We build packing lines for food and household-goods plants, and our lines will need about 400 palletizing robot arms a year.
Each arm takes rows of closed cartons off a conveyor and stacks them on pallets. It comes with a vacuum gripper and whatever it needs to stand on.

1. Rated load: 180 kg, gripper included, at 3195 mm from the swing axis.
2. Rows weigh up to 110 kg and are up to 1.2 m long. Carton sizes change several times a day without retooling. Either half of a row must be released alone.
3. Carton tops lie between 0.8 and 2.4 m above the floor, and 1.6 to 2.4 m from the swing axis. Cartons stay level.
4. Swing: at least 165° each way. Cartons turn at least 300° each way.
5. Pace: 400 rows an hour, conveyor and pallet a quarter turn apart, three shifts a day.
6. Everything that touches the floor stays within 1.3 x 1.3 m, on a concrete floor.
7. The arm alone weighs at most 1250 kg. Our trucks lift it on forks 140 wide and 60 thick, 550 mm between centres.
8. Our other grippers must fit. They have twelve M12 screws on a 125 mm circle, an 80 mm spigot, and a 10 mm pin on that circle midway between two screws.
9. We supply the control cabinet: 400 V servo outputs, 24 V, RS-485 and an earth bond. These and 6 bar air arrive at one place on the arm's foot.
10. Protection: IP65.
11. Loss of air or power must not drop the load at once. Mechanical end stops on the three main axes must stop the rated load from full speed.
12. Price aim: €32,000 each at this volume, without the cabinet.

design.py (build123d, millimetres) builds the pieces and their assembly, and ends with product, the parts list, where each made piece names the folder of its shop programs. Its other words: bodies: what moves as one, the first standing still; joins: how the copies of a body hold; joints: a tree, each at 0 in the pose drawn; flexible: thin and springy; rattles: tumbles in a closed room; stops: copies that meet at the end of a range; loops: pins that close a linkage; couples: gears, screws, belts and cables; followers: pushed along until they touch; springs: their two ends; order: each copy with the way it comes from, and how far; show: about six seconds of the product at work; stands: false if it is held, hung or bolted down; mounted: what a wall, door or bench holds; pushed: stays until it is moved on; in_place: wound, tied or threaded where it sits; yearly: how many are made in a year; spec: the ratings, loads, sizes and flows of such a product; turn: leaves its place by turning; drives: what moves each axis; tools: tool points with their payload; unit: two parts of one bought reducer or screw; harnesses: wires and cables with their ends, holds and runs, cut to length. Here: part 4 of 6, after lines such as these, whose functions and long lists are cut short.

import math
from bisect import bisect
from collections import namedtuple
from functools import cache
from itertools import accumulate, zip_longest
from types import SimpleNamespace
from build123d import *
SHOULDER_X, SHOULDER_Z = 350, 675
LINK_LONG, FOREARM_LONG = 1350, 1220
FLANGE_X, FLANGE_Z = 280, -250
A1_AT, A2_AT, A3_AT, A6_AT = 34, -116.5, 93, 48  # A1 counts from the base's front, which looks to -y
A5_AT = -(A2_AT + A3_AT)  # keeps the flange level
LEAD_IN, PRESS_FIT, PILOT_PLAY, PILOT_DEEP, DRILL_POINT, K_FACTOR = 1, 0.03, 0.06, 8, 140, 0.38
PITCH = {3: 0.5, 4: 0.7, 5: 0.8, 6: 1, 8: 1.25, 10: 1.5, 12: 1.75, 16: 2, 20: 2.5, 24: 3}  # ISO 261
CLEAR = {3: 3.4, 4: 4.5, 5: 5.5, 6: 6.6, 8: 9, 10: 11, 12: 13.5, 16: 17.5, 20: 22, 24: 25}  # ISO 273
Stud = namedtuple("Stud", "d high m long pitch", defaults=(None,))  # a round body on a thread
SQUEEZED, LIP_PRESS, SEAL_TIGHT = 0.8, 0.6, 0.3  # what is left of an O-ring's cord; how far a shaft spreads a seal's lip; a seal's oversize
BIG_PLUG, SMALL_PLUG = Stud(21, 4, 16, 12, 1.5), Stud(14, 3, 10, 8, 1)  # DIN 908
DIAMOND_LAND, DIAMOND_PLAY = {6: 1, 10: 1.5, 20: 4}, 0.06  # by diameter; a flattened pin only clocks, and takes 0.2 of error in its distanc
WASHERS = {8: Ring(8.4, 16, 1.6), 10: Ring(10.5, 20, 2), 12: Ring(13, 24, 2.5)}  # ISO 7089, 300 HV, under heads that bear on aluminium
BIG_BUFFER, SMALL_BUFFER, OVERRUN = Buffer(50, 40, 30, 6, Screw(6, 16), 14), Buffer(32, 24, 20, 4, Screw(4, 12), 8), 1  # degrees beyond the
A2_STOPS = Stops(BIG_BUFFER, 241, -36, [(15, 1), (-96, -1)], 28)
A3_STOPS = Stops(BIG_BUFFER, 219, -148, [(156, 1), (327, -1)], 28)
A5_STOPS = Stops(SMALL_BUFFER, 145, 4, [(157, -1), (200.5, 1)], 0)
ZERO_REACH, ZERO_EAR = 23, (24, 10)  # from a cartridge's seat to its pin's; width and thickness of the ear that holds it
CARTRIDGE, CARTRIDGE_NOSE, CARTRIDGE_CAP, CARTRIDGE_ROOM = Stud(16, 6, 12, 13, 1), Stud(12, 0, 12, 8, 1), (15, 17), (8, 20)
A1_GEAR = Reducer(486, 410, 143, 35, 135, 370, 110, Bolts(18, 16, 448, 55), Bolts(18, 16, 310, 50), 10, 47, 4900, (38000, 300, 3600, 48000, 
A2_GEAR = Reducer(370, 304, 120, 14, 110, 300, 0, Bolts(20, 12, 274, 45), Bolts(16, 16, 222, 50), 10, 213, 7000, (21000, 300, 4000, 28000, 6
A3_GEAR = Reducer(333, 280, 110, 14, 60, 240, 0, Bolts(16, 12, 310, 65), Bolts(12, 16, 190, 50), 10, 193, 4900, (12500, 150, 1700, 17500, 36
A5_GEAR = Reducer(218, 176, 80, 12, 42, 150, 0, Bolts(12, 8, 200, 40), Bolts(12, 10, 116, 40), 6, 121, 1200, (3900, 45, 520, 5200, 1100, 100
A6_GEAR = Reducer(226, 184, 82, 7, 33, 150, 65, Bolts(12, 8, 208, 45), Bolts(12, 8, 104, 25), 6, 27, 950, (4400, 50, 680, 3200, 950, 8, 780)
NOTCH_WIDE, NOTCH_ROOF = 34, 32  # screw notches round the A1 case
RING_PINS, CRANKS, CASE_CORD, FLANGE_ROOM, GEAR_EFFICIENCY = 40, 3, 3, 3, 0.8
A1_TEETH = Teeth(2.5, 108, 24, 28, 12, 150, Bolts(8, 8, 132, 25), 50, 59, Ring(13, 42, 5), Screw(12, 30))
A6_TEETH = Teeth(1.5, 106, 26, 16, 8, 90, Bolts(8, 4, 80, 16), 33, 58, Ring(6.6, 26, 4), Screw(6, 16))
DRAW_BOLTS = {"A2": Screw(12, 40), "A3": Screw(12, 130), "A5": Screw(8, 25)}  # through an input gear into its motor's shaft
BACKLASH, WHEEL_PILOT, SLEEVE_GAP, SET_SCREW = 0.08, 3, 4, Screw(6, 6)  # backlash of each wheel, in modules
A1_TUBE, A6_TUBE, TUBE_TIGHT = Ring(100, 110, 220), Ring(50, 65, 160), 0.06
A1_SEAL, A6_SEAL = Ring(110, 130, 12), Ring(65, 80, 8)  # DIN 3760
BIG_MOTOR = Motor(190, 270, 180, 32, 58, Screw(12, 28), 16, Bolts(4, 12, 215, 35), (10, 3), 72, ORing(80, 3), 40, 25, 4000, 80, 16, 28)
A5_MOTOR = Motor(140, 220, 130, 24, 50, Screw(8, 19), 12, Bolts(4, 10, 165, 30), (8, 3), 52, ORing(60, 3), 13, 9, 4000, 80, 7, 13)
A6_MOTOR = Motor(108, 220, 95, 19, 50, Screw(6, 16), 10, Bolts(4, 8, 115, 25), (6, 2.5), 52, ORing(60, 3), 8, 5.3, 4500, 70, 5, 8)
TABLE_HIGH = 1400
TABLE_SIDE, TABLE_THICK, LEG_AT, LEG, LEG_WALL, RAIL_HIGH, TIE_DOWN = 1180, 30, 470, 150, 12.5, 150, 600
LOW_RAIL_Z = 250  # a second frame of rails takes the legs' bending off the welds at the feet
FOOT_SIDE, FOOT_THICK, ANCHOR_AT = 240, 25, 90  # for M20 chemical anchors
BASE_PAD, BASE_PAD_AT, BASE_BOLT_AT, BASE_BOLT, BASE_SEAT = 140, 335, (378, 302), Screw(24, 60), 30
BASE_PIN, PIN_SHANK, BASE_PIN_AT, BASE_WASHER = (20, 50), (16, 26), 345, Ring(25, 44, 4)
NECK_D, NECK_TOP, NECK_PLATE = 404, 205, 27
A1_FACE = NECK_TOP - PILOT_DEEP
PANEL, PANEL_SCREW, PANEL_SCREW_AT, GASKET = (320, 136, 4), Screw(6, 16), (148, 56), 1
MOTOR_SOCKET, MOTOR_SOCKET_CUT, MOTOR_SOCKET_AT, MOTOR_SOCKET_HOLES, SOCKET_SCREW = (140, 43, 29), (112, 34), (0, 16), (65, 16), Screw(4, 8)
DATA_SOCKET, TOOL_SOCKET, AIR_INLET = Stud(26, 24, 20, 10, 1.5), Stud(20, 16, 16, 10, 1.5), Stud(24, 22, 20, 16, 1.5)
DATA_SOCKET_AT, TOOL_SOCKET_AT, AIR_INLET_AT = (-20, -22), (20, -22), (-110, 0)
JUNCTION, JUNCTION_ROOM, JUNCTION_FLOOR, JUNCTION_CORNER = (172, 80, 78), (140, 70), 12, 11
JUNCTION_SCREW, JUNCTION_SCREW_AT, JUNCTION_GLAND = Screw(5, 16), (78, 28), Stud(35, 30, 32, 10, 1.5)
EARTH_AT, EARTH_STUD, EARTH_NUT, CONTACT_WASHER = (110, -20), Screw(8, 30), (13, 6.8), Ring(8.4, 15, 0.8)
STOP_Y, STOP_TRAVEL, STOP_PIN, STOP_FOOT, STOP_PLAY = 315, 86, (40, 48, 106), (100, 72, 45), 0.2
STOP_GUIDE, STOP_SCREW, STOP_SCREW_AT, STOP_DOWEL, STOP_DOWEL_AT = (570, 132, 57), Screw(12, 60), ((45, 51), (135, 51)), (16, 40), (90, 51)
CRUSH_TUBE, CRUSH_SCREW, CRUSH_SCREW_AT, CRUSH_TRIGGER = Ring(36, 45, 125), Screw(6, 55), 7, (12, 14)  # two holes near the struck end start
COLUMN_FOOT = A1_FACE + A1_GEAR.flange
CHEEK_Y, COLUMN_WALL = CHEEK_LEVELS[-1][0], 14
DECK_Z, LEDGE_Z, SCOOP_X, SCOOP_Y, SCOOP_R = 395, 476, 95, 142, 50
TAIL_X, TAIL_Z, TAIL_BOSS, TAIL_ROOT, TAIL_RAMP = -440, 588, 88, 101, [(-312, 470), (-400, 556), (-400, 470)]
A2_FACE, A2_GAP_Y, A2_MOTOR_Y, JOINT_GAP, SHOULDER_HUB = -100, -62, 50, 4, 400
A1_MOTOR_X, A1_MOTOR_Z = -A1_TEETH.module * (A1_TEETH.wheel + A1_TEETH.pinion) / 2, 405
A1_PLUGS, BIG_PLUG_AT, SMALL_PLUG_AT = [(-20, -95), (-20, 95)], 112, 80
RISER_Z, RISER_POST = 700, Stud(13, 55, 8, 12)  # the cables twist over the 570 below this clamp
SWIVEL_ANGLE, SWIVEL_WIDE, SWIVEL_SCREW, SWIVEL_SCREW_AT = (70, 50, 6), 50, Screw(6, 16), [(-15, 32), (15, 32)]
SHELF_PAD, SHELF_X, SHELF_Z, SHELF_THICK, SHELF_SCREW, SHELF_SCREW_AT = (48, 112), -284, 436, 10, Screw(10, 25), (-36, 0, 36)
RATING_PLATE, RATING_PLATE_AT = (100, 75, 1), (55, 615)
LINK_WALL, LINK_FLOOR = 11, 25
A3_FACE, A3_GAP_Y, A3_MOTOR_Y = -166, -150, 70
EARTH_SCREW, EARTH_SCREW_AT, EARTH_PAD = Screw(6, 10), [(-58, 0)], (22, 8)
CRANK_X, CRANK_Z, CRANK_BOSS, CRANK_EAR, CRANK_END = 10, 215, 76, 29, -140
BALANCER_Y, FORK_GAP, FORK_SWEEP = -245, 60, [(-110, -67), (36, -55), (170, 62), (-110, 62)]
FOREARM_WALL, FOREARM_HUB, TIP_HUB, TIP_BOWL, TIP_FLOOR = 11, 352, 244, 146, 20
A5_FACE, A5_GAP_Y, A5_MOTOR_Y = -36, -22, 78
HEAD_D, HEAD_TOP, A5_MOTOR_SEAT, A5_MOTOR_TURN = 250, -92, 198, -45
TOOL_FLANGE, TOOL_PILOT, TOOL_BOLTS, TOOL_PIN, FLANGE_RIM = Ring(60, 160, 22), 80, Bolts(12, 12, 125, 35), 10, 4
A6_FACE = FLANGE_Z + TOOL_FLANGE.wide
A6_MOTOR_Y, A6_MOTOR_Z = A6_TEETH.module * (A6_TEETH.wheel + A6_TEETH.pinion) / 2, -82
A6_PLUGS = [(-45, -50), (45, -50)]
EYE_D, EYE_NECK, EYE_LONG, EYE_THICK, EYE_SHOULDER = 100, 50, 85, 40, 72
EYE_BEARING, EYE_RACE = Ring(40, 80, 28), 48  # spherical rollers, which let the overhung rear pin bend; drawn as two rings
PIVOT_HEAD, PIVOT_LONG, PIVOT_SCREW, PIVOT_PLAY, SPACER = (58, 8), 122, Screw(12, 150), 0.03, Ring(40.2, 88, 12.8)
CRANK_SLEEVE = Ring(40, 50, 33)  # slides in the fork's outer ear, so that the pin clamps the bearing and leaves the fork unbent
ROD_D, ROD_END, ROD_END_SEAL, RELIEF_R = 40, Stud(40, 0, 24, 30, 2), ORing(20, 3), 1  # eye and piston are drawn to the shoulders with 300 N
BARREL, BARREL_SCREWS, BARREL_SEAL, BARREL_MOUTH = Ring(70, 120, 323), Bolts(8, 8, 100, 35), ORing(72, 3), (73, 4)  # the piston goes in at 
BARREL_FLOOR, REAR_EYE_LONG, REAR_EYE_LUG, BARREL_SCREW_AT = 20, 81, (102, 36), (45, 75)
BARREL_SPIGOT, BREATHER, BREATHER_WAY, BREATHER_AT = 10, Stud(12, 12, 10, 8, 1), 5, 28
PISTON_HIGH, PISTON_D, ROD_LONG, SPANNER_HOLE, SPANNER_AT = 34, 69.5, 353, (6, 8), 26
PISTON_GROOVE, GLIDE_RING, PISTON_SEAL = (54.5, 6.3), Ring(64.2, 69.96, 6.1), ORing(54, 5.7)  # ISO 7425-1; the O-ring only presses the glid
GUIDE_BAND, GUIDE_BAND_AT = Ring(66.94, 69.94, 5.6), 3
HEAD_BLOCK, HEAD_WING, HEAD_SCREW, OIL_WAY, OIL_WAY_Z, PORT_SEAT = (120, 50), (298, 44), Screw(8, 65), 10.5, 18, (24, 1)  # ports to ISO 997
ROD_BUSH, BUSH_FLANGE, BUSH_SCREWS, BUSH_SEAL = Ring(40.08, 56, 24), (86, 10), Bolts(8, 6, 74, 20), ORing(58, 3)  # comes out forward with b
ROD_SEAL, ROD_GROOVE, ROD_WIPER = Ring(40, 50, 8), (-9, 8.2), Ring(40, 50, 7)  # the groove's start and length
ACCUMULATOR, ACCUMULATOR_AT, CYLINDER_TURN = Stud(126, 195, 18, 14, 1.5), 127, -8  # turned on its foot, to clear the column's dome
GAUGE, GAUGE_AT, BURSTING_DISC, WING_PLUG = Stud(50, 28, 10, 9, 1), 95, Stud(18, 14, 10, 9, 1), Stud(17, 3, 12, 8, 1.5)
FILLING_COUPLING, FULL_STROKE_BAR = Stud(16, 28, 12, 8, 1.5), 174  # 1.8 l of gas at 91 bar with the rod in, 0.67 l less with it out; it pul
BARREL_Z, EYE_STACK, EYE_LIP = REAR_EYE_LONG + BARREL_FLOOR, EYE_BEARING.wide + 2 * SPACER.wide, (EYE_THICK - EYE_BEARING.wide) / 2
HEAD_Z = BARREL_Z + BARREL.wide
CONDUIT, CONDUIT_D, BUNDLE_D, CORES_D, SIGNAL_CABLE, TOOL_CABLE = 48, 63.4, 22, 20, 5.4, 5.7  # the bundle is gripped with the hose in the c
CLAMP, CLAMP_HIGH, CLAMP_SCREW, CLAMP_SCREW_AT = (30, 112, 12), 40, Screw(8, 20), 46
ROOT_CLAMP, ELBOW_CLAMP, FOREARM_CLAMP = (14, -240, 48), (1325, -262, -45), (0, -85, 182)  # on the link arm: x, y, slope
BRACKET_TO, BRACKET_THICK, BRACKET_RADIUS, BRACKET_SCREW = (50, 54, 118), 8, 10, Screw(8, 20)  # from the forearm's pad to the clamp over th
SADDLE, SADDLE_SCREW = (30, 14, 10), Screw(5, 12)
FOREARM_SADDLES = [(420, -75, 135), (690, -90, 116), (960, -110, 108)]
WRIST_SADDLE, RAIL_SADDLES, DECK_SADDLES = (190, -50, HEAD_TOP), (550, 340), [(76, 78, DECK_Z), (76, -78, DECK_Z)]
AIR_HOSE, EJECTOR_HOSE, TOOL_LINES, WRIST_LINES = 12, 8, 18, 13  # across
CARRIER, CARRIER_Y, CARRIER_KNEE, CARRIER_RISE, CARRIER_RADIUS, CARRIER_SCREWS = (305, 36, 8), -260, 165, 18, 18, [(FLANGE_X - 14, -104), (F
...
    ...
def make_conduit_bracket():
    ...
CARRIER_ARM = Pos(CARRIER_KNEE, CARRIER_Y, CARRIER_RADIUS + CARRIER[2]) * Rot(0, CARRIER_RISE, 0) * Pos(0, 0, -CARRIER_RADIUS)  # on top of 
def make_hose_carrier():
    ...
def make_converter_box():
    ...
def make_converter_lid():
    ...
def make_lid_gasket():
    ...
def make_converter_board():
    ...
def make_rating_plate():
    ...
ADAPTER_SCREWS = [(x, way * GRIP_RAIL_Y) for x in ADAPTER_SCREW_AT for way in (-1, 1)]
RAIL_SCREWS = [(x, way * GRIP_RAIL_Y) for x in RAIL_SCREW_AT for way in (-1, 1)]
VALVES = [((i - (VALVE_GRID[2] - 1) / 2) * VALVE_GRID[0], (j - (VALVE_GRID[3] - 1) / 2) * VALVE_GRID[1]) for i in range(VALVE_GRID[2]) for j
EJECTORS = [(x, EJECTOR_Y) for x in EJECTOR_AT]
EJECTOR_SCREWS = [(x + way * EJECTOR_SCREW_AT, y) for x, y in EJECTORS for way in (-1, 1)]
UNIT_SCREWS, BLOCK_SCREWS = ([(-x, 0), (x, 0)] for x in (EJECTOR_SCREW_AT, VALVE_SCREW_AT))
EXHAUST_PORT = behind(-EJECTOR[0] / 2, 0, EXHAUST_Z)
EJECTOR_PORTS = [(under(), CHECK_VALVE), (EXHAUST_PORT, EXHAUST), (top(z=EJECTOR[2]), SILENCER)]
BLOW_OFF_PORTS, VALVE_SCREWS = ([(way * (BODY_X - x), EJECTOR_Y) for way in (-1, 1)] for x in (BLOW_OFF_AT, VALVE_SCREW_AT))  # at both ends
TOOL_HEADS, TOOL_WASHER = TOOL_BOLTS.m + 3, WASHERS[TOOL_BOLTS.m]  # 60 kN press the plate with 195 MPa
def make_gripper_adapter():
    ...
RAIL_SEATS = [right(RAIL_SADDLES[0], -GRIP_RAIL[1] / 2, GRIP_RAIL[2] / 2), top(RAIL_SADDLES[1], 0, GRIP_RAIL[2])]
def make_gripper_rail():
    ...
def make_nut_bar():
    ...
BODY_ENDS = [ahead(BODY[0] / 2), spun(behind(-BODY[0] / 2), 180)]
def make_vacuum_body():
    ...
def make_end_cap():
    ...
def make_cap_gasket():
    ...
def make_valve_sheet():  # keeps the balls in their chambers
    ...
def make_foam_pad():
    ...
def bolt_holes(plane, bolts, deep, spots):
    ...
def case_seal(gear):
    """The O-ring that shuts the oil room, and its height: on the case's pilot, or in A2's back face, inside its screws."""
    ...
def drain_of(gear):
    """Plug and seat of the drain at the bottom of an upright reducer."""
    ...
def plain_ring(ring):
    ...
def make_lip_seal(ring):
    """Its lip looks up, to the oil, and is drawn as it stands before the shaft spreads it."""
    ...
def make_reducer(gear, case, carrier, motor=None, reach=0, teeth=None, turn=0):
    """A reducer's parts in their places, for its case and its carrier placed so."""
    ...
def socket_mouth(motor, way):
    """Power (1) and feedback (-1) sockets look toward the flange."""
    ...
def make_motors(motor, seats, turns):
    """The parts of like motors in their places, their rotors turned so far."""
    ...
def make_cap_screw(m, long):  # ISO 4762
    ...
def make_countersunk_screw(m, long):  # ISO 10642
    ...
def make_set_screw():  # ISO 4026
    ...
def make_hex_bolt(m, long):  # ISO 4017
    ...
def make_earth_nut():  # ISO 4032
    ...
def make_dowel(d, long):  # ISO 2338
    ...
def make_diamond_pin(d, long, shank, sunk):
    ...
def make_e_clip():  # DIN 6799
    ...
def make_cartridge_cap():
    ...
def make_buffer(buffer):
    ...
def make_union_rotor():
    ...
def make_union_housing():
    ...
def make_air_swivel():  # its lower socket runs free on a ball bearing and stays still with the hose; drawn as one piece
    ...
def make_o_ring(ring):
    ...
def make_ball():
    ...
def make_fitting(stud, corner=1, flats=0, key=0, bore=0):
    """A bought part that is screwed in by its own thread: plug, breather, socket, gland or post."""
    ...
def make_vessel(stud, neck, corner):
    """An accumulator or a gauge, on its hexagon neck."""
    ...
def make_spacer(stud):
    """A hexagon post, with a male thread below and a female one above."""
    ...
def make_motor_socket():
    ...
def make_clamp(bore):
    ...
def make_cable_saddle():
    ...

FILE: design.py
def make_air_unit(ejector):
    """An ejector on its vacuum port, or the valve block, which bridges the two bodies with a port to each."""
    long, wide, high = EJECTOR
    with BuildPart() as unit:
        slab(top(), long, wide, 0, high, 3)
        chamfer(unit.edges().group_by(Axis.Z)[-1], 2)
        for end in (ahead(long / 2, 0, PORT_Z), behind(-long / 2, 0, PORT_Z)):
            disc(end, NIPPLE_D, 0, NIPPLE, bore=EJECTOR_HOSE)
        disc(top(), CLEAR[EJECTOR_SCREW.m], 0, high, UNIT_SCREWS if ejector else BLOCK_SCREWS, CUT)
        if ejector:
            disc(top(), VACUUM_WAY, 0, 2 * PORT_Z, mode=CUT)
            for port, stud in EJECTOR_PORTS:
                bolt_holes(port, stud, stud.long + 1, MIDDLE)
        else:
            disc(top(), AIR_WAY, 0, PORT_Z, [(BLOW_OFF_AT, 0), (-BLOW_OFF_AT, 0)], CUT)
            slab(top(), 2 * BODY_X - BODY[0] + 2, wide, 0, 1, mode=CUT)
            for k, (x, z) in enumerate(VALVE_PORTS):
                slab(top(x, 0, high), NIPPLE_D + 2, NIPPLE_D + 4, 0, z + NIPPLE_D / 2 + 2, 3)
                disc(valve_port(k), NIPPLE_D + 2, -NIPPLE - 4, 0)
    return unit.part


def valve_port(k):
    x, z = VALVE_PORTS[k]
    return ahead(x + NIPPLE_D / 2 + NIPPLE, 0, EJECTOR[2] + z)


def make_vacuum_gauge():
    (long, wide, high), neck = VACUUM_GAUGE, SMALL_PLUG.high
    with BuildPart() as gauge:
        disc(top(), SMALL_PLUG.m, -SMALL_PLUG.long, 0)
        disc(top(), SMALL_PLUG.d, 0, neck)
        slab(top((wide - long) / 2, 0, neck), long, wide, 0, high, 3)
        slab(right((wide - long) / 2, -wide / 2, neck + high / 2), long / 3, high / 2, -1, 0, 2, [(long / 4 - 2, 0), (2 - long / 4, 0)], CUT)
    return gauge.part


def make_blanking_plug():
    r = EJECTOR_HOSE / 2
    return revolved([(0, -NIPPLE), (r - 0.5, -NIPPLE), (r, 1 - NIPPLE), (r, 0), (r + 1, 0), (r + 1, 8, 1), (0, 8)])


# ---------------------------------------------------------------- where everything stands
def placed(frame, plane, piece, spots=MIDDLE):
    return [frame * plane.location * Pos(*spot) * piece for spot in spots]


def screws(frame, plane, screw, spots=MIDDLE):
    return placed(frame, plane, make_cap_screw(screw.m, screw.long), spots)


def carrier_screws(frame, face, gear, floor):
    seats = carrier_screw_seats(face, gear, floor)
    return screws(frame, seats.plane.offset(WASHERS[gear.out.m].wide if gear is A5_GEAR else 0), gear.out, seats.spots)


def dowel_seat(face, bolts):
    """The first place of a bolt circle; a diamond pin's lands look along the circle there."""
    return on_face(face, bolts.circle / 2, 180 / bolts.count)


def dowel_sizes(d):
    """A diamond pin whose head and shank are each as long as they are thick."""
    return d, 2 * d, d, d


def carrier_dowel(frame, face, gear):
    return placed(frame, flipped(dowel_seat(face, gear.out)), make_diamond_pin(*dowel_sizes(gear.dowel)))


def point(frame, *local):
    return [round(v, 3) for v in (frame * Pos(*local or (0, 0, 0))).position]


def way(frame, *local):
    return [round(v, 6) for v in (frame * Pos(*local)).position - frame.position]


def balancer_at(a2):
    """Length between the balancer's pins, and its slope."""
    x, z = polar(math.hypot(CRANK_X, CRANK_Z), math.degrees(math.atan2(CRANK_Z, CRANK_X)) - a2, (SHOULDER_X - TAIL_X, SHOULDER_Z - TAIL_Z))
    return math.hypot(x, z), math.degrees(math.atan2(z, x))


BALANCER_LONG, BALANCER_SLOPE = balancer_at(A2_AT)
ROD_Z = BALANCER_LONG - EYE_LONG - ROD_LONG
BASE = Pos(0, 0, TABLE_HIGH)
COLUMN = BASE * Rot(0, 0, A1_AT - 90)
LINK = COLUMN * Pos(SHOULDER_X, 0, SHOULDER_Z) * Rot(0, A2_AT, 0)
FOREARM = LINK * Pos(LINK_LONG, 0, 0) * Rot(0, A3_AT, 0)
WRIST = FOREARM * Pos(FOREARM_LONG, 0, 0) * Rot(0, A5_AT, 0)
TOOL = WRIST * Pos(FLANGE_X, 0, FLANGE_Z) * Rot(0, 0, A6_AT)
BALANCER = COLUMN * Pos(TAIL_X, BALANCER_Y, TAIL_Z) * Rot(0, 90 - BALANCER_SLOPE, 0)
CYLINDER = BALANCER * Rot(0, 0, CYLINDER_TURN)
CYLINDER_HEAD = CYLINDER * Pos(0, 0, HEAD_Z)
EYES = [BALANCER * spun(right(z=z), turn).location * Pos(0, 0, -EYE_THICK / 2) for z, turn in ((0, 90), (BALANCER_LONG, -90))]
PINS = [COLUMN * TAIL_SEAT.offset(EYE_STACK).location, LINK * CRANK_PAD.offset(EYE_STACK + CRANK_SLEEVE.wide).location]
PANEL_FACE = BASE * PANEL_SEAT.offset(GASKET + PANEL[2]).location
JUNCTION_BACK, AIR_SWIVEL = BASE * flipped(PANEL_SEAT.offset(-JUNCTION[2])).location, COLUMN * SWIVEL_SEAT.location * SWIVEL_FACE.location
EARTH_STACK = [PANEL_FACE * Pos(*EARTH_AT, z) for z in accumulate([0, CONTACT_WASHER.wide, EARTH_NUT[1], *[WASHERS[EARTH_STUD.m].wide] * 2, CONTACT_WASHER.wide])]
BARREL_FOOT = BALANCER * Pos(0, 0, REAR_EYE_LONG)
CONVERTER = COLUMN * under(*BOX_AT, SHELF_Z).location
MOTORS = {"A1": COLUMN * A1_SEAT.location, "A2": COLUMN * A2_SEAT.location, "A3": FOREARM * A3_SEAT.location, "A5": WRIST * A5_SEAT.location, "A6": WRIST * A6_SEAT.location}
A1_MESH, A6_MESH = 180 / A1_TEETH.pinion, 180 / A6_TEETH.pinion
A1_WHEEL, A6_WHEEL = COLUMN * A1_CASE.offset(A1_GEAR.long + 1).location, WRIST * A6_CASE.offset(A6_GEAR.long + 1).location
A1_PINION = MOTORS["A1"] * Pos(0, 0, A1_FACE + A1_GEAR.long + 1 - A1_MOTOR_Z) * Rot(0, 0, A1_MESH)
A6_PINION = MOTORS["A6"] * Pos(0, 0, A6_FACE + A6_GEAR.long + 1 - A6_MOTOR_Z) * Rot(0, 0, A6_MESH)
CONDUIT_CLAMPS = [*(COLUMN * seat.location for seat in SHELF_SEATS), LINK * ROOT_SEAT.location, LINK * ELBOW_SEAT.location, FOREARM * Pos(*BRACKET_TO) * FOREARM_SEAT.location]
BUNDLE_CLAMPS = [BASE * TRUNK_SEAT.location, COLUMN * RISER_SEAT.offset(RISER_POST.high).location]
CLAMPS = {f"{kind} clamp-{k}": place for kind, places in (("Conduit", CONDUIT_CLAMPS), ("Bundle", BUNDLE_CLAMPS)) for k, place in enumerate(places, 1)}
SADDLES = [FOREARM * Pos(*place) for place in FOREARM_SADDLES] + [WRIST * Pos(*WRIST_SADDLE) * Rot(0, 0, 90), *(COLUMN * Pos(*place) * Rot(0, 0, 90) for place in DECK_SADDLES)]
SADDLES += [TOOL * Pos(0, side * GRIP_RAIL_Y, BODY_TOP) * seat.location for side, seat in zip((1, -1), RAIL_SEATS)]
COIL = WRIST * Pos(0, 0, HEAD_TOP) * CARRIER_ARM * Pos(-COIL_START, 0, AIR_HOSE / 2 + 2)
BODIES = [TOOL * Pos(x, 0, BODY_TOP) for x in (-BODY_X, BODY_X)]
VALVE_BLOCK = TOOL * Pos(0, EJECTOR_Y, BODY_TOP)
UNION_HOUSING, UNION_ROTOR = WRIST * A6_CASE.offset(A6_TUBE.wide).location, TOOL * A6_OUT.offset(A6_TUBE.wide).location
A1_SHAFT_END, A6_SHAFT_END = A1_PINION * under(z=washer_seat(A1_TEETH, BIG_MOTOR)).location, A6_PINION * under(z=washer_seat(A6_TEETH, A6_MOTOR)).location
CARTRIDGES = [frame * seat.location for frame, seat in zip((COLUMN * A1_CASE.location, LINK, LINK, FOREARM, WRIST * A6_CASE.location), CARTRIDGE_SEATS.values())]
GAUGE_PINS = [frame * seat.location for frame, seat in zip((BASE * A1_OUT.location, COLUMN, FOREARM, WRIST, TOOL), GAUGE_PIN_SEATS.values())]
DRAINS = [frame * case.location * drain_of(gear)[1].location for frame, case, gear in ((COLUMN, A1_CASE, A1_GEAR), (WRIST, A6_CASE, A6_GEAR))]
BIG_BUFFERS = [frame * seat.location for frame, stops in ((LINK, A2_STOPS), (FOREARM, A3_STOPS)) for seat in buffer_seats(stops)]
SMALL_BUFFERS = [FOREARM * seat.location for seat in buffer_seats(A5_STOPS, FOREARM_LONG)]
ROD_BUSH_SEAT, PISTON = CYLINDER_HEAD * Pos(0, 0, HEAD_BLOCK[1]), BALANCER * Pos(0, 0, ROD_Z - PISTON_HIGH)
SIDES = [Rot(0, 0, 90 * k) for k in range(4)]

if __name__ == "__main__":
    a1 = make_reducer(A1_GEAR, COLUMN * A1_CASE.location, BASE * A1_OUT.location, teeth=A1_TEETH)
    a2 = make_reducer(A2_GEAR, COLUMN * A2_CASE.location, LINK * A2_OUT.location, BIG_MOTOR, A2_MOTOR_Y - A2_FACE, turn=180)
    a3 = make_reducer(A3_GEAR, FOREARM * A3_CASE.location, LINK * A3_OUT.location, BIG_MOTOR, A3_MOTOR_Y - A3_FACE, turn=-90)
    a5 = make_reducer(A5_GEAR, WRIST * A5_CASE.location, FOREARM * A5_OUT.location, A5_MOTOR, A5_MOTOR_Y - A5_FACE, turn=A5_MOTOR_TURN)
    a6 = make_reducer(A6_GEAR, WRIST * A6_CASE.location, TOOL * A6_OUT.location, teeth=A6_TEETH)
    main = make_motors(BIG_MOTOR, [MOTORS["A1"], MOTORS["A2"], MOTORS["A3"]], [A1_MESH, 0, 0])
    m5, m6 = make_motors(A5_MOTOR, [MOTORS["A5"]], [0]), make_motors(A6_MOTOR, [MOTORS["A6"]], [A6_MESH])
    foot, leg, rail, tie = make_table_foot(), make_table_leg(), make_table_rail(), make_table_tie()
    nut_bar, pin, spacer, cartridge = make_nut_bar(), make_pivot_pin(), make_eye_spacer(), make_zeroing_cartridge()
    feeler, spring, clip, cartridge_cap, gauge_pin = make_feeler(), make_feeler_spring(), make_e_clip(), make_cartridge_cap(), make_gauge_pin()
    crush_tube, guide_band, silencer, check_valve, rail_washer = make_crush_tube(), plain_ring(GUIDE_BAND), make_fitting(SILENCER, 6, 19), make_fitting(CHECK_VALVE, bore=VACUUM_WAY), WASHERS[RAIL_SCREW.m]
    inner, outer = plain_ring(EYE_BEARING._replace(d=EYE_RACE)), plain_ring(EYE_BEARING._replace(bore=EYE_RACE + 0.04))

    clamp, small_clamp, saddle, ball, set_screw = make_clamp(CONDUIT_D), make_clamp(BUNDLE_D), make_cable_saddle(), make_ball(), make_set_screw()
    body, cap, cap_gasket, sheet, pad, ejector = make_vacuum_body(), make_end_cap(), make_cap_gasket(), make_valve_sheet(), make_foam_pad(), make_air_unit(True)
    cap_screw, port_seal, big_plug, small_plug = make_countersunk_screw(*CAP_SCREW), make_o_ring(EJECTOR_SEAL), make_fitting(BIG_PLUG, key=8), make_fitting(SMALL_PLUG, key=5)
    ends = [place * end.location for place in BODIES for end in BODY_ENDS]
    assembly = Compound(children=[
        BASE * Pos(0, 0, -TABLE_THICK) * make_table_top(),  # Table top-1
        *[side * Pos(LEG_AT, LEG_AT, FOOT_THICK + LEG_LONG / 2) * Rot(0, 90, 0) * leg for side in SIDES],  # Table leg
        *[side * Pos(0, LEG_AT, z) * rail for z in (TABLE_HIGH - TABLE_THICK - RAIL_HIGH / 2, LOW_RAIL_Z) for side in SIDES],  # Table rail
        *[side * Pos(0, LEG_AT, TABLE_HIGH - TIE_DOWN) * tie for side in SIDES],  # Table tie
        *[side * Pos(LEG_AT, LEG_AT, 0) * foot for side in SIDES],  # Table foot
        BASE * Pos(*BASE_PINS[0], -PIN_SHANK[1]) * make_dowel(*BASE_PIN),  # Round locating pin-1
        BASE * Pos(*BASE_PINS[1]) * Rot(0, 0, 45) * make_diamond_pin(*BASE_PIN, *PIN_SHANK),  # Flattened locating pin-1
        BASE * make_base(),  # Base-1
        *placed(BASE, top(z=BASE_SEAT), plain_ring(BASE_WASHER), BASE_BOLTS),  # Base washer
        *placed(BASE, top(z=BASE_SEAT + BASE_WASHER.wide), make_hex_bolt(*BASE_BOLT), BASE_BOLTS),  # Base bolt
        BASE * PANEL_SEAT.location * make_panel_gasket(),  # Panel gasket-1
        PANEL_FACE * Pos(0, 0, -PANEL[2]) * make_connector_panel(),  # Connector panel-1
        *screws(PANEL_FACE, top(), PANEL_SCREW, PANEL_SCREWS),  # Panel screw
        PANEL_FACE * Pos(*MOTOR_SOCKET_AT) * make_motor_socket(),  # Motor socket-1
        *screws(PANEL_FACE, top(z=4), SOCKET_SCREW, MOTOR_SOCKET_SCREWS),  # Socket screw
        PANEL_FACE * Pos(*DATA_SOCKET_AT) * make_fitting(DATA_SOCKET),  # Data socket-1
        PANEL_FACE * Pos(*TOOL_SOCKET_AT) * make_fitting(TOOL_SOCKET),  # Tool socket-1
        PANEL_FACE * Pos(*AIR_INLET_AT) * make_fitting(AIR_INLET, flats=27, bore=8),  # Air inlet-1
        PANEL_FACE * under(*EARTH_AT, -PANEL[2]).location * make_hex_bolt(*EARTH_STUD),  # Earth stud-1
        *[place * plain_ring(CONTACT_WASHER) for place in EARTH_STACK[::4]],  # Contact washer
        *[place * make_earth_nut() for place in EARTH_STACK[1::4]],  # Earth nut
        *[place * plain_ring(WASHERS[EARTH_STUD.m]) for place in EARTH_STACK[2:4]],  # Earth washer
        BASE * PANEL_SEAT.offset(-JUNCTION[2]).location * make_junction_box(),  # Junction box-1
        *screws(PANEL_FACE, top(), JUNCTION_SCREW, JUNCTION_SCREWS),  # Junction box screw
        JUNCTION_BACK * make_fitting(JUNCTION_GLAND, 5, 36, bore=CORES_D),  # Junction gland-1
        BASE * STOP_SEAT.location * make_stop_guide(),  # Stop guide-1
        BASE * STOP_SEAT.location * make_stop_pin(),  # Stop pin-1
        *[BASE * spun(STOP_SEAT, turn).location * Pos(-STOP_ROOM / 2, 0, STOP_PLAY + CRUSH_TUBE.d / 2) * crush_tube for turn in (0, 180)],  # Crush tube
        *screws(BASE, flipped(STOP_SEAT.offset(STOP_PLAY)), CRUSH_SCREW, CRUSH_SCREWS),  # Crush tube screw
        *placed(BASE, STOP_SEAT.offset(-STOP_DOWEL[1] / 2), make_dowel(*STOP_DOWEL), STOP_DOWELS),  # Stop dowel
        *screws(BASE, STOP_SEAT.offset(STOP_GRIP), STOP_SCREW, STOP_SCREWS),  # Stop guide screw
        COLUMN * make_column(),  # Column-1
        LINK * make_link_arm(),  # Link arm-1
        *screws(LINK, ROOT_INSIDE, EARTH_SCREW, EARTH_SCREW_AT) + screws(BASE, BASE_EARTH_SEAT, EARTH_SCREW, BASE_EARTHS),  # Earth screw
        FOREARM * make_forearm(),  # Forearm-1
        WRIST * make_wrist_frame(),  # Wrist frame-1
        TOOL * make_tool_flange(),  # Tool flange-1
        COLUMN * left(RATING_PLATE_AT[0], CHEEK_Y, RATING_PLATE_AT[1]).location * make_rating_plate(),  # Rating plate-1
        a1.case,  # A1 reducer case-1
        a1.ring,  # A1 case O-ring-1
        a1.seal,  # A1 output seal-1
        *a1.bearings,  # A1 main bearing
        a1.carrier,  # A1 carrier-1
        *a1.discs,  # A1 cycloid disc
        *a1.cranks,  # A1 crankshaft
        a1.sun,  # A1 input gear-1
        a2.case,  # A2 reducer case-1
        a2.ring,  # A2 case O-ring-1
        a2.seal,  # A2 output seal-1
        *a2.bearings,  # A2 main bearing
        a2.carrier,  # A2 carrier-1
        *a2.discs,  # A2 cycloid disc
        *a2.cranks,  # A2 crankshaft
        a2.sun,  # A2 input gear-1
        a3.case,  # A3 reducer case-1
        a3.ring,  # A3 case O-ring-1
        a3.seal,  # A3 output seal-1
        *a3.bearings,  # A3 main bearing
        a3.carrier,  # A3 carrier-1
        *a3.discs,  # A3 cycloid disc
        *a3.cranks,  # A3 crankshaft
        a3.sun,  # A3 input gear-1
        a5.case,  # A5 reducer case-1
        a5.ring,  # A5 case O-ring-1
        a5.seal,  # A5 output seal-1
        *a5.bearings,  # A5 main bearing
        a5.carrier,  # A5 carrier-1
        *a5.discs,  # A5 cycloid disc
        *a5.cranks,  # A5 crankshaft
        a5.sun,  # A5 input gear-1
        a6.case,  # A6 reducer case-1
        a6.ring,  # A6 case O-ring-1
        a6.seal,  # A6 output seal-1
        *a6.bearings,  # A6 main bearing
        a6.carrier,  # A6 carrier-1
        *a6.discs,  # A6 cycloid disc
        *a6.cranks,  # A6 crankshaft
        a6.sun,  # A6 input gear-1
        *screws(COLUMN, under(z=COLUMN_FOOT - NOTCH_ROOF), A1_GEAR.case, circle_of(A1_GEAR.case)),  # A1 case screw
        *screws(COLUMN, A2_SEAT, A2_GEAR.case, circle_of(A2_GEAR.case)),  # A2 case screw
        *screws(FOREARM, flipped(A3_CASE.offset(A3_GEAR.flange - sunk_grip(A3_GEAR))), A3_GEAR.case, circle_of(A3_GEAR.case)),  # A3 case screw
        *screws(WRIST, flipped(A5_CASE.offset(A5_GEAR.flange - sunk_grip(A5_GEAR))), A5_GEAR.case, circle_of(A5_GEAR.case)),  # A5 case screw
        *screws(WRIST, flipped(A6_CASE.offset(A6_GEAR.nose)), A6_GEAR.case, circle_of(A6_GEAR.case)),  # A6 case screw
        *carrier_screws(BASE, A1_OUT, A1_GEAR, NECK_PLATE),  # A1 carrier screw
        *carrier_screws(LINK, A2_OUT, A2_GEAR, LINK_FLOOR),  # A2 carrier screw
        *carrier_screws(LINK, A3_OUT, A3_GEAR, LINK_FLOOR),  # A3 carrier screw
        *carrier_screws(FOREARM, A5_OUT, A5_GEAR, TIP_FLOOR),  # A5 carrier screw
        *placed(FOREARM, A5_OUT.offset(-TIP_FLOOR - WASHERS[A5_GEAR.out.m].wide), plain_ring(WASHERS[A5_GEAR.out.m]), circle_of(A5_GEAR.out)[1:]),  # A5 carrier washer
        *carrier_screws(TOOL, A6_OUT, A6_GEAR, TOOL_FLANGE.wide - A6_GEAR.out.m - 2),  # A6 carrier screw
        *carrier_dowel(BASE, A1_OUT, A1_GEAR) + carrier_dowel(LINK, A2_OUT, A2_GEAR) + carrier_dowel(LINK, A3_OUT, A3_GEAR),  # Main dowel
        *carrier_dowel(FOREARM, A5_OUT, A5_GEAR) + carrier_dowel(TOOL, A6_OUT, A6_GEAR),  # Wrist dowel
        BASE * A1_OUT.location * make_a1_cable_tube(),  # A1 cable tube-1
        TOOL * A6_OUT.location * make_a6_cable_tube(),  # A6 cable tube-1
        COLUMN * under(z=DECK_Z - 1).location * make_lip_seal(A1_SEAL),  # A1 tube seal-1
        WRIST * flipped(HEAD.offset(-1)).location * make_lip_seal(A6_SEAL),  # A6 tube seal-1
        A1_WHEEL * make_a1_centre_gear(),  # A1 centre gear-1
        A6_WHEEL * make_a6_centre_gear(),  # A6 centre gear-1
        *screws(A1_WHEEL, top(z=WHEEL_PILOT + A1_TEETH.web), A1_TEETH.screws, circle_of(A1_TEETH.screws)),  # A1 gear screw
        *screws(A6_WHEEL, top(z=WHEEL_PILOT + A6_TEETH.web), A6_TEETH.screws, circle_of(A6_TEETH.screws)),  # A6 gear screw
        A1_PINION * make_a1_pinion(),  # A1 pinion-1
        A6_PINION * make_a6_pinion(),  # A6 pinion-1
        A1_SHAFT_END * make_a1_pinion_washer(),  # A1 pinion washer-1
        A6_SHAFT_END * make_a6_pinion_washer(),  # A6 pinion washer-1
        A1_SHAFT_END * Pos(0, 0, A1_TEETH.washer.wide) * make_hex_bolt(*A1_TEETH.bolt),  # A1 draw bolt-1
        A6_SHAFT_END * Pos(0, 0, A6_TEETH.washer.wide) * make_hex_bolt(*A6_TEETH.bolt),  # A6 draw bolt-1
        a2.sun_end * make_cap_screw(*DRAW_BOLTS["A2"]),  # A2 draw bolt-1
        a3.sun_end * make_cap_screw(*DRAW_BOLTS["A3"]),  # A3 draw bolt-1
        a5.sun_end * make_cap_screw(*DRAW_BOLTS["A5"]),  # A5 draw bolt-1
        *main.housings,  # Main motor housing
        *main.stators,  # Main motor stator
        *main.rotors,  # Main motor rotor
        *main.bearings,  # Main motor bearing
        *main.brakes,  # Main motor brake
        *main.resolvers,  # Main motor resolver
        *main.seals,  # Main motor O-ring
        *main.screws,  # Main motor screw
        *m5.housings,  # A5 motor housing
        *m5.stators,  # A5 motor stator
        *m5.rotors,  # A5 motor rotor
        *m5.bearings,  # A5 motor bearing
        *m5.brakes,  # A5 motor brake
        *m5.resolvers,  # A5 motor resolver
        *m5.seals,  # A5 motor O-ring
        *m5.screws,  # A5 motor screw
        *m6.housings,  # A6 motor housing
        *m6.stators,  # A6 motor stator
        *m6.rotors,  # A6 motor rotor
        *m6.bearings,  # A6 motor bearing
        *m6.brakes,  # A6 motor brake
        *m6.resolvers,  # A6 motor resolver
        *m6.seals,  # A6 motor O-ring
        *m6.screws,  # A6 motor screw
        *placed(COLUMN, DECK, big_plug, A1_PLUGS) + placed(COLUMN, A2_SEAT, big_plug, BIG_PLUGS) + placed(FOREARM, A3_SEAT, big_plug, BIG_PLUGS) + [DRAINS[0] * big_plug],  # Main oil plug
        *placed(WRIST, A5_SEAT, small_plug, SMALL_PLUGS) + placed(WRIST, HEAD.offset(-2), small_plug, A6_PLUGS) + [DRAINS[1] * small_plug],  # Wrist oil plug
        *[place * cartridge for place in CARTRIDGES],  # Zeroing cartridge
        *[place * feeler for place in CARTRIDGES],  # Feeler
        *[place * Pos(0, 0, SPRING_Z) * spring for place in CARTRIDGES],  # Feeler spring
        *[place * Pos(0, 0, CLIP_GROOVE[0]) * clip for place in CARTRIDGES],  # Feeler clip
        *[place * Pos(0, 0, CARTRIDGE.high) * cartridge_cap for place in CARTRIDGES],  # Cartridge cap
        *[place * gauge_pin for place in GAUGE_PINS],  # Gauge pin
        *[place * make_buffer(BIG_BUFFER) for place in BIG_BUFFERS],  # Main buffer
        *[copy for place in BIG_BUFFERS for copy in screws(place, top(z=BIG_BUFFER.plate), BIG_BUFFER.screw, buffer_screws(BIG_BUFFER))],  # Main buffer screw
        *[place * make_buffer(SMALL_BUFFER) for place in SMALL_BUFFERS],  # Wrist buffer
        *[copy for place in SMALL_BUFFERS for copy in screws(place, top(z=SMALL_BUFFER.plate), SMALL_BUFFER.screw, buffer_screws(SMALL_BUFFER))],  # Wrist buffer screw
        EYES[1] * make_balancer_eye(),  # Balancer eye-1
        EYES[1] * Pos(EYE_LOCK_AT, 0, (EYE_THICK + ROD_END.m) / 2 + SET_SCREW.long) * set_screw,  # Eye set screw-1
        *[place * Pos(0, 0, EYE_LIP) * outer for place in EYES],  # Eye bearing outer ring
        *[place * Pos(0, 0, EYE_LIP) * inner for place in EYES],  # Eye bearing inner ring
        *[place * side.location * spacer for place in EYES for side in (top(z=(EYE_THICK - EYE_STACK) / 2), under(z=(EYE_THICK + EYE_STACK) / 2))],  # Eye spacer
        LINK * CRANK_PAD.offset(EYE_STACK).location * make_crank_sleeve(),  # Crank sleeve-1
        *[place * pin for place in PINS],  # Pivot pin
        *[screws(place, top(z=PIVOT_HEAD[1]), PIVOT_SCREW)[0] for place in PINS],  # Pivot screw
        BARREL_FOOT * make_barrel_foot(),  # Barrel foot-1
        *screws(BARREL_FOOT, under(), BARREL_SCREWS, BARREL_FOOT_SCREWS),  # Barrel foot screw
        *placed(BARREL_FOOT, BREATHER_SEAT, make_fitting(BREATHER, 3, 13)),  # Breather
        CYLINDER * Pos(0, 0, BARREL_Z) * make_balancer_barrel(),  # Balancer barrel-1
        CYLINDER_HEAD * make_cylinder_head(),  # Cylinder head-1
        *screws(CYLINDER_HEAD, top(z=HEAD_BLOCK[1]), HEAD_SCREW, circle_of(BARREL_SCREWS)),  # Cylinder head screw
        CYLINDER_HEAD * Pos(0, 0, -SQUEEZED * BARREL_SEAL.cord / 2) * make_o_ring(BARREL_SEAL),  # Barrel O-ring-1
        ROD_BUSH_SEAT * under(z=sum(ROD_GROOVE)).location * make_lip_seal(ROD_SEAL),  # Rod seal-1
        ROD_BUSH_SEAT * Pos(0, 0, BUSH_FLANGE[1] - ROD_WIPER.wide) * make_lip_seal(ROD_WIPER),  # Rod wiper-1
        ROD_BUSH_SEAT * Pos(0, 0, -SQUEEZED * BUSH_SEAL.cord / 2) * make_o_ring(BUSH_SEAL),  # Bush O-ring-1
        ROD_BUSH_SEAT * make_rod_bush(),  # Rod bush-1
        *screws(ROD_BUSH_SEAT, top(z=BUSH_FLANGE[1]), BUSH_SCREWS, circle_of(BUSH_SCREWS)),  # Bush screw
        *placed(CYLINDER_HEAD, under(), make_vessel(ACCUMULATOR, 22, 48), ACCUMULATORS),  # Accumulator
        *placed(CYLINDER_HEAD, WING_SIDE, make_vessel(GAUGE, 10, 2), [(-GAUGE_AT, 0)]),  # Pressure gauge
        *placed(CYLINDER_HEAD, WING_SIDE, make_fitting(BURSTING_DISC, flats=19), [(GAUGE_AT, 0)]),  # Bursting disc
        CYLINDER_HEAD * WING_ENDS[0].location * make_fitting(FILLING_COUPLING, flats=17),  # Filling coupling-1
        CYLINDER_HEAD * WING_ENDS[1].location * make_fitting(WING_PLUG, key=6),  # Oil way plug-1
        BALANCER * Pos(0, 0, ROD_Z) * make_piston_rod(),  # Piston rod-1
        BALANCER * Pos(0, 0, ROD_Z - 2) * make_o_ring(ROD_END_SEAL),  # Rod O-ring-1
        PISTON * make_piston(),  # Piston-1
        PISTON * Pos(0, 0, PISTON_HIGH / 2) * make_o_ring(PISTON_SEAL),  # Piston O-ring-1
        PISTON * Pos(0, 0, (PISTON_HIGH - GLIDE_RING.wide) / 2) * plain_ring(GLIDE_RING),  # Glide ring-1
        *[PISTON * Pos(0, 0, z) * guide_band for z in GUIDE_BANDS],  # Guide band
        COLUMN * SHELF_SEAT.location * make_cable_shelf(),  # Cable shelf-1
        *screws(COLUMN, SHELF_SEAT.offset(SHELF_THICK), SHELF_SCREW, SHELF_SCREWS),  # Shelf screw
        CONVERTER * make_converter_box(),  # Converter box-1
        *screws(COLUMN, SHELF_SEAT.offset(SHELF_THICK), BOX_SCREW, BOX_SCREWS),  # Box screw
        *placed(CONVERTER, top(z=BOX_FLOOR), make_spacer(BOARD_SPACER), BOARD_POSTS),  # Board spacer
        CONVERTER * Pos(BOARD_X, 0, BOX_FLOOR + BOARD_SPACER.high) * make_converter_board(),  # Converter board-1
        *screws(CONVERTER, top(z=BOX_FLOOR + BOARD_SPACER.high + BOARD[2]), BOARD_SCREW, BOARD_POSTS),  # Board screw
        *placed(CONVERTER, ahead(BOX[0] / 2), make_fitting(GLAND, 4, 17, bore=SIGNAL_CABLE), GLANDS),  # Cable gland
        CONVERTER * Pos(0, 0, BOX[2]) * make_lid_gasket(),  # Lid gasket-1
        CONVERTER * Pos(0, 0, BOX[2] + GASKET) * make_converter_lid(),  # Converter lid-1
        *screws(CONVERTER, top(z=BOX[2] + GASKET + LID_THICK), LID_SCREW, BOX_POSTS),  # Lid screw
        FOREARM * Pos(*FOREARM_CLAMP) * make_conduit_bracket(),  # Conduit bracket-1
        *screws(FOREARM, FOREARM_SEAT.offset(BRACKET_THICK), BRACKET_SCREW, CLAMP_SCREWS),  # Bracket screw
        WRIST * Pos(0, 0, HEAD_TOP) * make_hose_carrier(),  # Hose carrier-1
        *screws(WRIST, top(z=HEAD_TOP + CARRIER[2]), BRACKET_SCREW, CARRIER_SCREWS),  # Hose carrier screw
        *[place * clamp for place in CONDUIT_CLAMPS],  # Conduit clamp
        *[place * small_clamp for place in BUNDLE_CLAMPS],  # Bundle clamp
        *[copy for place in CLAMPS.values() for copy in screws(place, top(z=CLAMP[2]), CLAMP_SCREW, CLAMP_SCREWS)],  # Clamp screw
        *[place * saddle for place in SADDLES],  # Cable saddle
        *[screws(place, top(z=3), SADDLE_SCREW)[0] for place in SADDLES],  # Saddle screw
        *placed(FOREARM, TIP_INSIDE, make_fitting(TIE_POST), TIE_POST_AT),  # Tie post
        *placed(COLUMN, RISER_SEAT, make_spacer(RISER_POST), CLAMP_SCREWS),  # Riser post
        COLUMN * SWIVEL_SEAT.location * make_swivel_bracket(),  # Swivel bracket-1
        *screws(COLUMN, SWIVEL_SEAT.offset(SWIVEL_ANGLE[2]), SWIVEL_SCREW, SWIVEL_SCREW_AT),  # Swivel bracket screw
        AIR_SWIVEL * make_air_swivel(),  # Air swivel-1
        UNION_ROTOR * make_union_rotor(),  # Union rotor-1
        UNION_HOUSING * make_union_housing(),  # Union housing-1
        *[TOOL * A6_OUT.location * seat.location * set_screw for seat in union_screw_seats(UNION_SEAT - PILOT_PLAY + 2 * SET_SCREW.long)],  # Set screw
        *placed(WRIST, HEAD, make_spacer(UNION_POST), [(UNION_TAB[0], 0)]),  # Union post

        *screws(UNION_HOUSING, top(UNION_TAB[0], 0, UNION_GAP + UNION_TAB[2]), UNION_SCREW),  # Union screw
        TOOL * make_gripper_adapter(),  # Gripper adapter-1
        TOOL * dowel_seat(top(), TOOL_BOLTS).location * make_diamond_pin(*dowel_sizes(TOOL_PIN)),  # Tool dowel-1
        *placed(TOOL, under(z=TOOL_HEADS - ADAPTER[2]), plain_ring(TOOL_WASHER), circle_of(TOOL_BOLTS, 0)),  # Tool washer
        *screws(TOOL, under(z=TOOL_HEADS - ADAPTER[2] - TOOL_WASHER.wide), TOOL_BOLTS, circle_of(TOOL_BOLTS, 0)),  # Tool screw
        *placed(TOOL, top(z=BODY_TOP), make_gripper_rail(), [(0, -GRIP_RAIL_Y), (0, GRIP_RAIL_Y)]),  # Gripper rail
        *placed(TOOL, top(z=-ADAPTER_SUNK), plain_ring(rail_washer), ADAPTER_SCREWS),  # Adapter washer
        *screws(TOOL, top(z=rail_washer.wide - ADAPTER_SUNK), ADAPTER_SCREW, ADAPTER_SCREWS),  # Adapter screw
        *placed(TOOL, top(z=-ADAPTER[2]), plain_ring(rail_washer), RAIL_SCREWS),  # Rail washer
        *screws(TOOL, top(z=rail_washer.wide - ADAPTER[2]), RAIL_SCREW, RAIL_SCREWS),  # Rail screw
        *[place * Pos(0, y, -BODY_SLOT[1] - NUT_BAR[2] / 2) * nut_bar for place in BODIES for y in (-GRIP_RAIL_Y, GRIP_RAIL_Y)],  # Nut bar
        *[place * body for place in BODIES],  # Vacuum body
        *[end * cap_gasket for end in ends],  # Cap gasket
        *[end * Pos(0, 0, GASKET) * cap for end in ends],  # End cap
        *[copy for end in ends for copy in placed(end, top(z=GASKET + CAP_THICK - 0.03 * CAP_SCREW.m), cap_screw, CAP_SCREW_AT)],  # Cap screw
        *[copy for place in BODIES for copy in placed(place, top(z=VALVE_BALL / 2 - BODY[2] - 0.2), ball, VALVES)],  # Valve ball
        *[place * Pos(0, 0, -BODY[2] - SHEET_THICK) * sheet for place in BODIES],  # Valve sheet
        *[place * Pos(0, 0, -BODY[2] - SHEET_THICK - FOAM_THICK) * pad for place in BODIES],  # Foam pad
        *[copy for place in BODIES for copy in placed(place, top(z=-SQUEEZED * EJECTOR_SEAL.cord / 2), port_seal, EJECTORS)],  # Ejector O-ring
        *[place * Pos(*inner_port, -SQUEEZED * BLOW_OFF_SEAL.cord / 2) * make_o_ring(BLOW_OFF_SEAL) for place, inner_port in zip(BODIES, BLOW_OFF_PORTS[::-1])],  # Port O-ring
        BODIES[0] * Pos(*BLOW_OFF_PORTS[0], -SQUEEZED * BLOW_OFF_SEAL.cord) * small_plug,  # Port plug-1
        BODIES[1] * Pos(*BLOW_OFF_PORTS[1], -SQUEEZED * BLOW_OFF_SEAL.cord) * make_vacuum_gauge(),  # Vacuum gauge-1
        *[copy for place in BODIES for copy in placed(place, top(), ejector, EJECTORS)],  # Ejector
        *[copy for place in BODIES for copy in screws(place, top(z=EJECTOR[2]), EJECTOR_SCREW, EJECTOR_SCREWS)],  # Ejector screw
        *[copy for place in BODIES for copy in placed(place, top(z=EJECTOR[2]), silencer, EJECTORS)],  # Ejector silencer
        *[place * Pos(*at) * EXHAUST_PORT.location * make_fitting(EXHAUST, 2, bore=VACUUM_WAY) for place in BODIES for at in EJECTORS],  # Exhaust silencer
        *[place * under(*at).location * check_valve for place in BODIES for at in EJECTORS],  # Non-return valve
        *[place * end(side * (EJECTOR_AT[1] + EJECTOR[0] / 2 + NIPPLE), EJECTOR_Y, PORT_Z).location * make_blanking_plug() for place, end, side in zip(BODIES, (behind, ahead), (-1, 1))],  # Blanking plug
        VALVE_BLOCK * make_air_unit(False),  # Valve block-1
        *screws(VALVE_BLOCK, top(z=EJECTOR[2]), EJECTOR_SCREW, BLOCK_SCREWS),  # Valve block screw
    ])


# ---------------------------------------------------------------- product
def copies(name, last, first=1):
    return [f"{name}-{k}" for k in range(first, last + 1)]


def made(name, material, finish, **more):
    return {name: {"folder": name.lower().replace(" ", "_"), "material": material, "finish": finish, **more}}


def threads(plane, size, long, spots=MIDDLE, male=False):
    return [{"male": male, "d": size.m, "pitch": getattr(size, "pitch", None) or PITCH[size.m], "from": point(plane.location, *spot, 0), "to": point(plane.location, *spot, -long)} for spot in spots]


def planned(cuts):
    """The threads of a made piece that other made pieces screw into."""
    return [thread for cut in cuts if isinstance(cut, Tapped) and cut.pitch for thread in threads(cut.plane, Stud(0, 0, cut.d, 0, cut.pitch), cut.depth, cut.spots)]


def fitting(bought, stud, finish, material="steel", **more):
    return {"bought": bought, "finish": finish, "material": material, "threads": threads(top(), stud, stud.long, male=True), **more}


def spacer_of(stud, finish, material="steel"):
    post = fitting(f"hexagon spacer M{stud.m} x {stud.high} male-female", stud, finish, material)
    return {**post, "threads": post["threads"] + threads(top(z=stud.high), stud, stud.long + 1)}


def buffer_of(buffer, grams):
    return {"bought": f"stop buffer {buffer.long} x {buffer.wide} x {buffer.thick}, polyurethane 95 Shore A bonded to a steel plate", "material": "steel", "finish": "#d9d2b4 plastic", "grams": grams}


def cap_screw_of(size):
    return {"bought": f"ISO4762 M{size.m}x{size.long}", "finish": "blackened steel"}


def diamond_pin_of(d, long, shank, sunk):
    return {"bought": f"diamond locating pin {d} x {long}, lands {DIAMOND_LAND[d]}, ground shank {shank} n6 x {sunk}", "material": "steel", "finish": "steel"}


def o_ring_of(ring):
    return {"bought": f"ORING {ring.bore}x{ring.cord}", "material": "rubber FKM", "finish": "black rubber"}


def lip_seal_of(kind, ring):
    return {"bought": f"{kind} {ring.bore}x{ring.d}x{ring.wide} FKM", "material": "rubber FKM", "finish": "black rubber"}


def reducer_pieces(axis, gear, teeth=None):
    unit = f"{'hollow ' * bool(gear.bore)}cycloidal reducer {gear.rated} Nm {gear.ratio}:1 with main bearings"
    parts = ("reducer case", "output seal", "main bearing", "carrier", "cycloid disc", "crankshaft", "input gear")
    pieces = {f"{axis} {part}": {"bought": unit, "material": "steel", "finish": "steel", "grams": grams} for part, grams in zip(parts, gear.grams)}
    pieces[f"{axis} output seal"].update(material="rubber FKM", finish="black rubber")
    pieces[f"{axis} reducer case"].update(finish=ORANGE if gear.bore else "blackened steel")
    pieces[f"{axis} carrier"].update(finish="blackened steel", threads=threads(under(), gear.out, 2 * gear.out.m, [(x, -y) for x, y in circle_of(gear.out)[1:]]))
    if gear.bore:
        plug, drain = drain_of(gear)
        pieces[f"{axis} reducer case"]["threads"] = threads(drain, plug, plug.long + 2) + threads(CARTRIDGE_SEATS[axis], CARTRIDGE, ZERO_EAR[1])
    if gear is A2_GEAR:
        pieces["A2 reducer case"]["threads"] = threads(top(z=gear.long), gear.case, 1.5 * gear.case.m, circle_of(gear.case))
    if teeth:
        pieces[f"{axis} input gear"]["threads"] = threads(top(z=gear.long + 1 + WHEEL_PILOT), teeth.screws, 2.5 * teeth.screws.m, circle_of(teeth.screws))
        pieces[f"{axis} gear screw"] = cap_screw_of(teeth.screws)
    return {**pieces, f"{axis} case O-ring": o_ring_of(case_seal(gear)[0]), f"{axis} case screw": cap_screw_of(gear.case), f"{axis} carrier screw": cap_screw_of(gear.out)}


def motor_pieces(name, motor):
    unit = (f"AC servo motor 400 V {motor.torque * motor.rpm / 9550:.1f} kW, {motor.torque} Nm at {motor.rpm} rpm, stall {motor.stall} Nm, {motor.volts} V per 1000 rpm, "
            f"with 24 V brake and 2 V 15 mA resolver, oil-tight flange {motor.side}")
    parts = {"housing": (0.26, "aluminium", "black paint"), "stator": (0.38, "steel", "copper"), "rotor": (0.23, "steel", "steel"), "bearing": (0.01, "steel", "steel"),
             "brake": (0.1, "steel", "blackened steel"), "resolver": (0.01, "steel", "brass")}
    pieces = {f"{name} {part}": {"bought": unit, "material": material, "finish": finish, "grams": round(1000 * motor.kg * share)} for part, (share, material, finish) in parts.items()}
    pieces[f"{name} rotor"]["threads"] = threads(under(z=-motor.shaft_long), motor.centre, motor.centre.long)
    return {**pieces, f"{name} O-ring": o_ring_of(motor.seal), f"{name} screw": cap_screw_of(motor.bolts)}


def case_side(axis):
    return [f"{axis} reducer case-1", f"{axis} output seal-1", *copies(f"{axis} main bearing", 2)]


def carrier_side(axis):
    return [f"{axis} carrier-1", *copies(f"{axis} cycloid disc", 2), *copies(f"{axis} crankshaft", CRANKS)]


def reducer(axis):
    return [*case_side(axis), *carrier_side(axis), *[f"{axis} input gear-1"] * (axis in STAGES)]


def case_bolts(axis):
    return copies(f"{axis} case screw", GEARS[axis].case.count)


def carrier_bolts(axis):
    return copies(f"{axis} carrier screw", GEARS[axis].out.count - 1)


def motor_part(axis, part, count=1):
    name, k = MOTOR_OF[axis]
    return copies(f"{name} {part}", k * count, (k - 1) * count + 1)


def stator_side(axis):
    return [*motor_part(axis, "housing"), *motor_part(axis, "stator"), *motor_part(axis, "bearing", 2), *motor_part(axis, "brake"), *motor_part(axis, "resolver")]


def drive_side(axis):
    """All of an axis' drive that stands still with its motor."""
    return [*case_side(axis), f"{axis} case O-ring-1", *case_bolts(axis), *stator_side(axis), *motor_part(axis, "O-ring"), *motor_part(axis, "screw", 4)]


def put(names, frame=None, side=None, travel=60):
    return {"put": [names] if isinstance(names, str) else names, **({"from": way(frame, *side), "travel": travel} if side else {})}


def reducer_steps(axis, dowel, travel):
    """The dowel is pressed in on the bench, with the carrier's back on the anvil."""
    bench = [put(reducer(axis)), put(dowel, COLUMN, RIGHT), put(f"{axis} case O-ring-1", COLUMN, LEFT, 150)]
    return [{"group": f"{axis} reducer", "steps": bench}, put(f"@{axis} reducer", COLUMN, RIGHT, travel)]


def motor_steps(axis):
    """The gear is bolted to the shaft on the bench, and goes in with the motor."""
    seat, gear = MOTORS[axis], ("pinion", "pinion washer") if axis in STAGES else ("input gear",)
    bench = [put(stator_side(axis) + motor_part(axis, "rotor")), *(put(f"{axis} {part}-1", seat, DOWN, 150) for part in (*gear, "draw bolt"))]
    return [put(motor_part(axis, "O-ring"), seat, UP, 500), {"group": f"{axis} motor", "steps": bench}, put(f"@{axis} motor", seat, UP, 550), put(motor_part(axis, "screw", 4), seat, UP, 300)]


def cartridge_of(*numbers):
    return [f"{part}-{k}" for k in numbers for part in ("Zeroing cartridge", "Feeler spring", "Cartridge cap")]


def gauge_pin_step(k):
    return put(f"Gauge pin-{k}", GAUGE_PINS[k - 1], UP, 15)


def zeroing_steps(k):
    place = CARTRIDGES[k - 1]
    bench = [put(f"Zeroing cartridge-{k}"), put(f"Feeler spring-{k}", place, UP), put(f"Feeler-{k}", place, UP), put(f"Feeler clip-{k}", place, BEHIND)]
    return [{"group": f"cartridge {k}", "steps": bench}, put(f"@cartridge {k}", place, UP, 20), put(f"Cartridge cap-{k}", place, UP, 20)]


def ejector_steps(k):
    bench = [put(f"Ejector-{k}"), put(f"Ejector silencer-{k}", TOOL, UP), put(f"Exhaust silencer-{k}", TOOL, BEHIND), put(f"Non-return valve-{k}", TOOL, DOWN)]
    return [{"group": f"ejector {k}", "steps": bench}, put(f"@ejector {k}", TOOL, UP, 80)]


def buffer_steps(name, k, place):
    return [put(f"{name}-{k}", place, UP, 30), put(copies(f"{name} screw", 2 * k, 2 * k - 1), place, UP)]


def hinge(name, on, moves, frame, side, limits=None, at=0):
    return {"name": name, "type": "hinge", "on": on, "moves": moves, "at": point(frame), "axis": way(frame, *side), **({"range": [v - at for v in limits]} if limits else {})}


def drive(axis):
    """The torque that the motor holds through the gearing, or that the reducer bears, whichever is less. At full speed A1 has 4.2, A2 4.3 and A3 3.9 kNm for good."""
    gear = GEARS[axis]
    geared = round(MOTOR_SIZES[axis].stall * STAGES.get(axis, 1) * gear.ratio * GEAR_EFFICIENCY)
    return {"joint": axis, "by": motor_part(axis, "stator") + motor_part(axis, "rotor"), "rated": min(geared, gear.rated), "peak": min(3 * geared, 2.5 * gear.rated), "speed": SPEEDS[axis], "brake": True}


def pose(a1, a2, a3, a6, seconds):
    return {"move": {"A1": a1 - A1_AT, "A2": a2 - A2_AT, "A3": a3 - A3_AT, "A5": -a2 - a3 - A5_AT, "A6": a6 - A6_AT}, "seconds": seconds}


UP, DOWN, LEFT, RIGHT, AHEAD, BEHIND = (0, 0, 1), (0, 0, -1), (0, 1, 0), (0, -1, 0), (1, 0, 0), (-1, 0, 0)
ORANGE, BLACK, WHITE = "#e2621f paint", "#1d1e20 paint", "#dcdedc paint"
TABLE_FRAMES = [copies("Table rail", 4), copies("Table tie", 4), copies("Table rail", 8, 5)]
GEARS = {"A1": A1_GEAR, "A2": A2_GEAR, "A3": A3_GEAR, "A5": A5_GEAR, "A6": A6_GEAR}
MOTOR_OF = {"A1": ("Main motor", 1), "A2": ("Main motor", 2), "A3": ("Main motor", 3), "A5": ("A5 motor", 1), "A6": ("A6 motor", 1)}
MOTOR_SIZES = dict(zip(GEARS, (BIG_MOTOR, BIG_MOTOR, BIG_MOTOR, A5_MOTOR, A6_MOTOR)))
STAGES = {"A1": A1_TEETH.wheel / A1_TEETH.pinion, "A6": A6_TEETH.wheel / A6_TEETH.pinion}
SPEEDS = {"A1": 105, "A2": 107, "A3": 114, "A5": 173, "A6": 242}  # the motors then run at 3700, 3800, 3670, 3490 and 4440 rpm
STROKE = [BARREL_Z + BARREL_MOUTH[1] + PISTON_HIGH - ROD_Z, HEAD_Z - BARREL_SPIGOT - ROD_Z]
BALLS = len(VALVES)
FEELERS = [(k, f"{axis} feeler", on, place) for k, (axis, on, place) in enumerate(zip(GEARS, ("column", "link arm", "link arm", "forearm", "wrist"), CARTRIDGES), 1)]


def led(frame, *points):
    return [point(frame, *p) for p in points]


def clamp_hold(name):
    return {"by": name, "at": point(CLAMPS[name], 0, 0, CLAMP_HIGH), "along": way(CLAMPS[name], *AHEAD)}


def saddle_hold(k, bundle):
    return {"tie": f"Cable saddle-{k}", "at": point(SADDLES[k - 1], 0, 0, SADDLE[2] + bundle / 2), "along": way(SADDLES[k - 1], *AHEAD)}


def gland_holds(*ports):
    return {f"{port} gland": {"by": f"Cable gland-{k + 1}", "at": point(CONVERTER, (BOX[0] + GLAND.high - GLAND.long) / 2, *GLANDS[k]), "along": way(CONVERTER, *AHEAD)}
            for k, port in enumerate(BOARD_PORTS) if port in ports}


def board_ends(*ports):
    return {f"{port} port": {"board": "Converter board-1", "ref": f"J{BOARD_PORTS.index(port) + 1}", "fitted_in_place": True, "keyed": "each reaches only the socket behind its gland"} for port in ports}


def motor_end(axis, side):
    """Power (1) or feedback (-1) plug of a motor."""
    return {"on": motor_part(axis, "housing")[0], "by": "M23 6" if side > 0 else "M23 12", "at": point(MOTORS[axis], *socket_mouth(MOTOR_SIZES[axis], side)), "out": way(MOTORS[axis], *DOWN),
            "keyed": "coded inserts and a sleeve with the axis' number"}
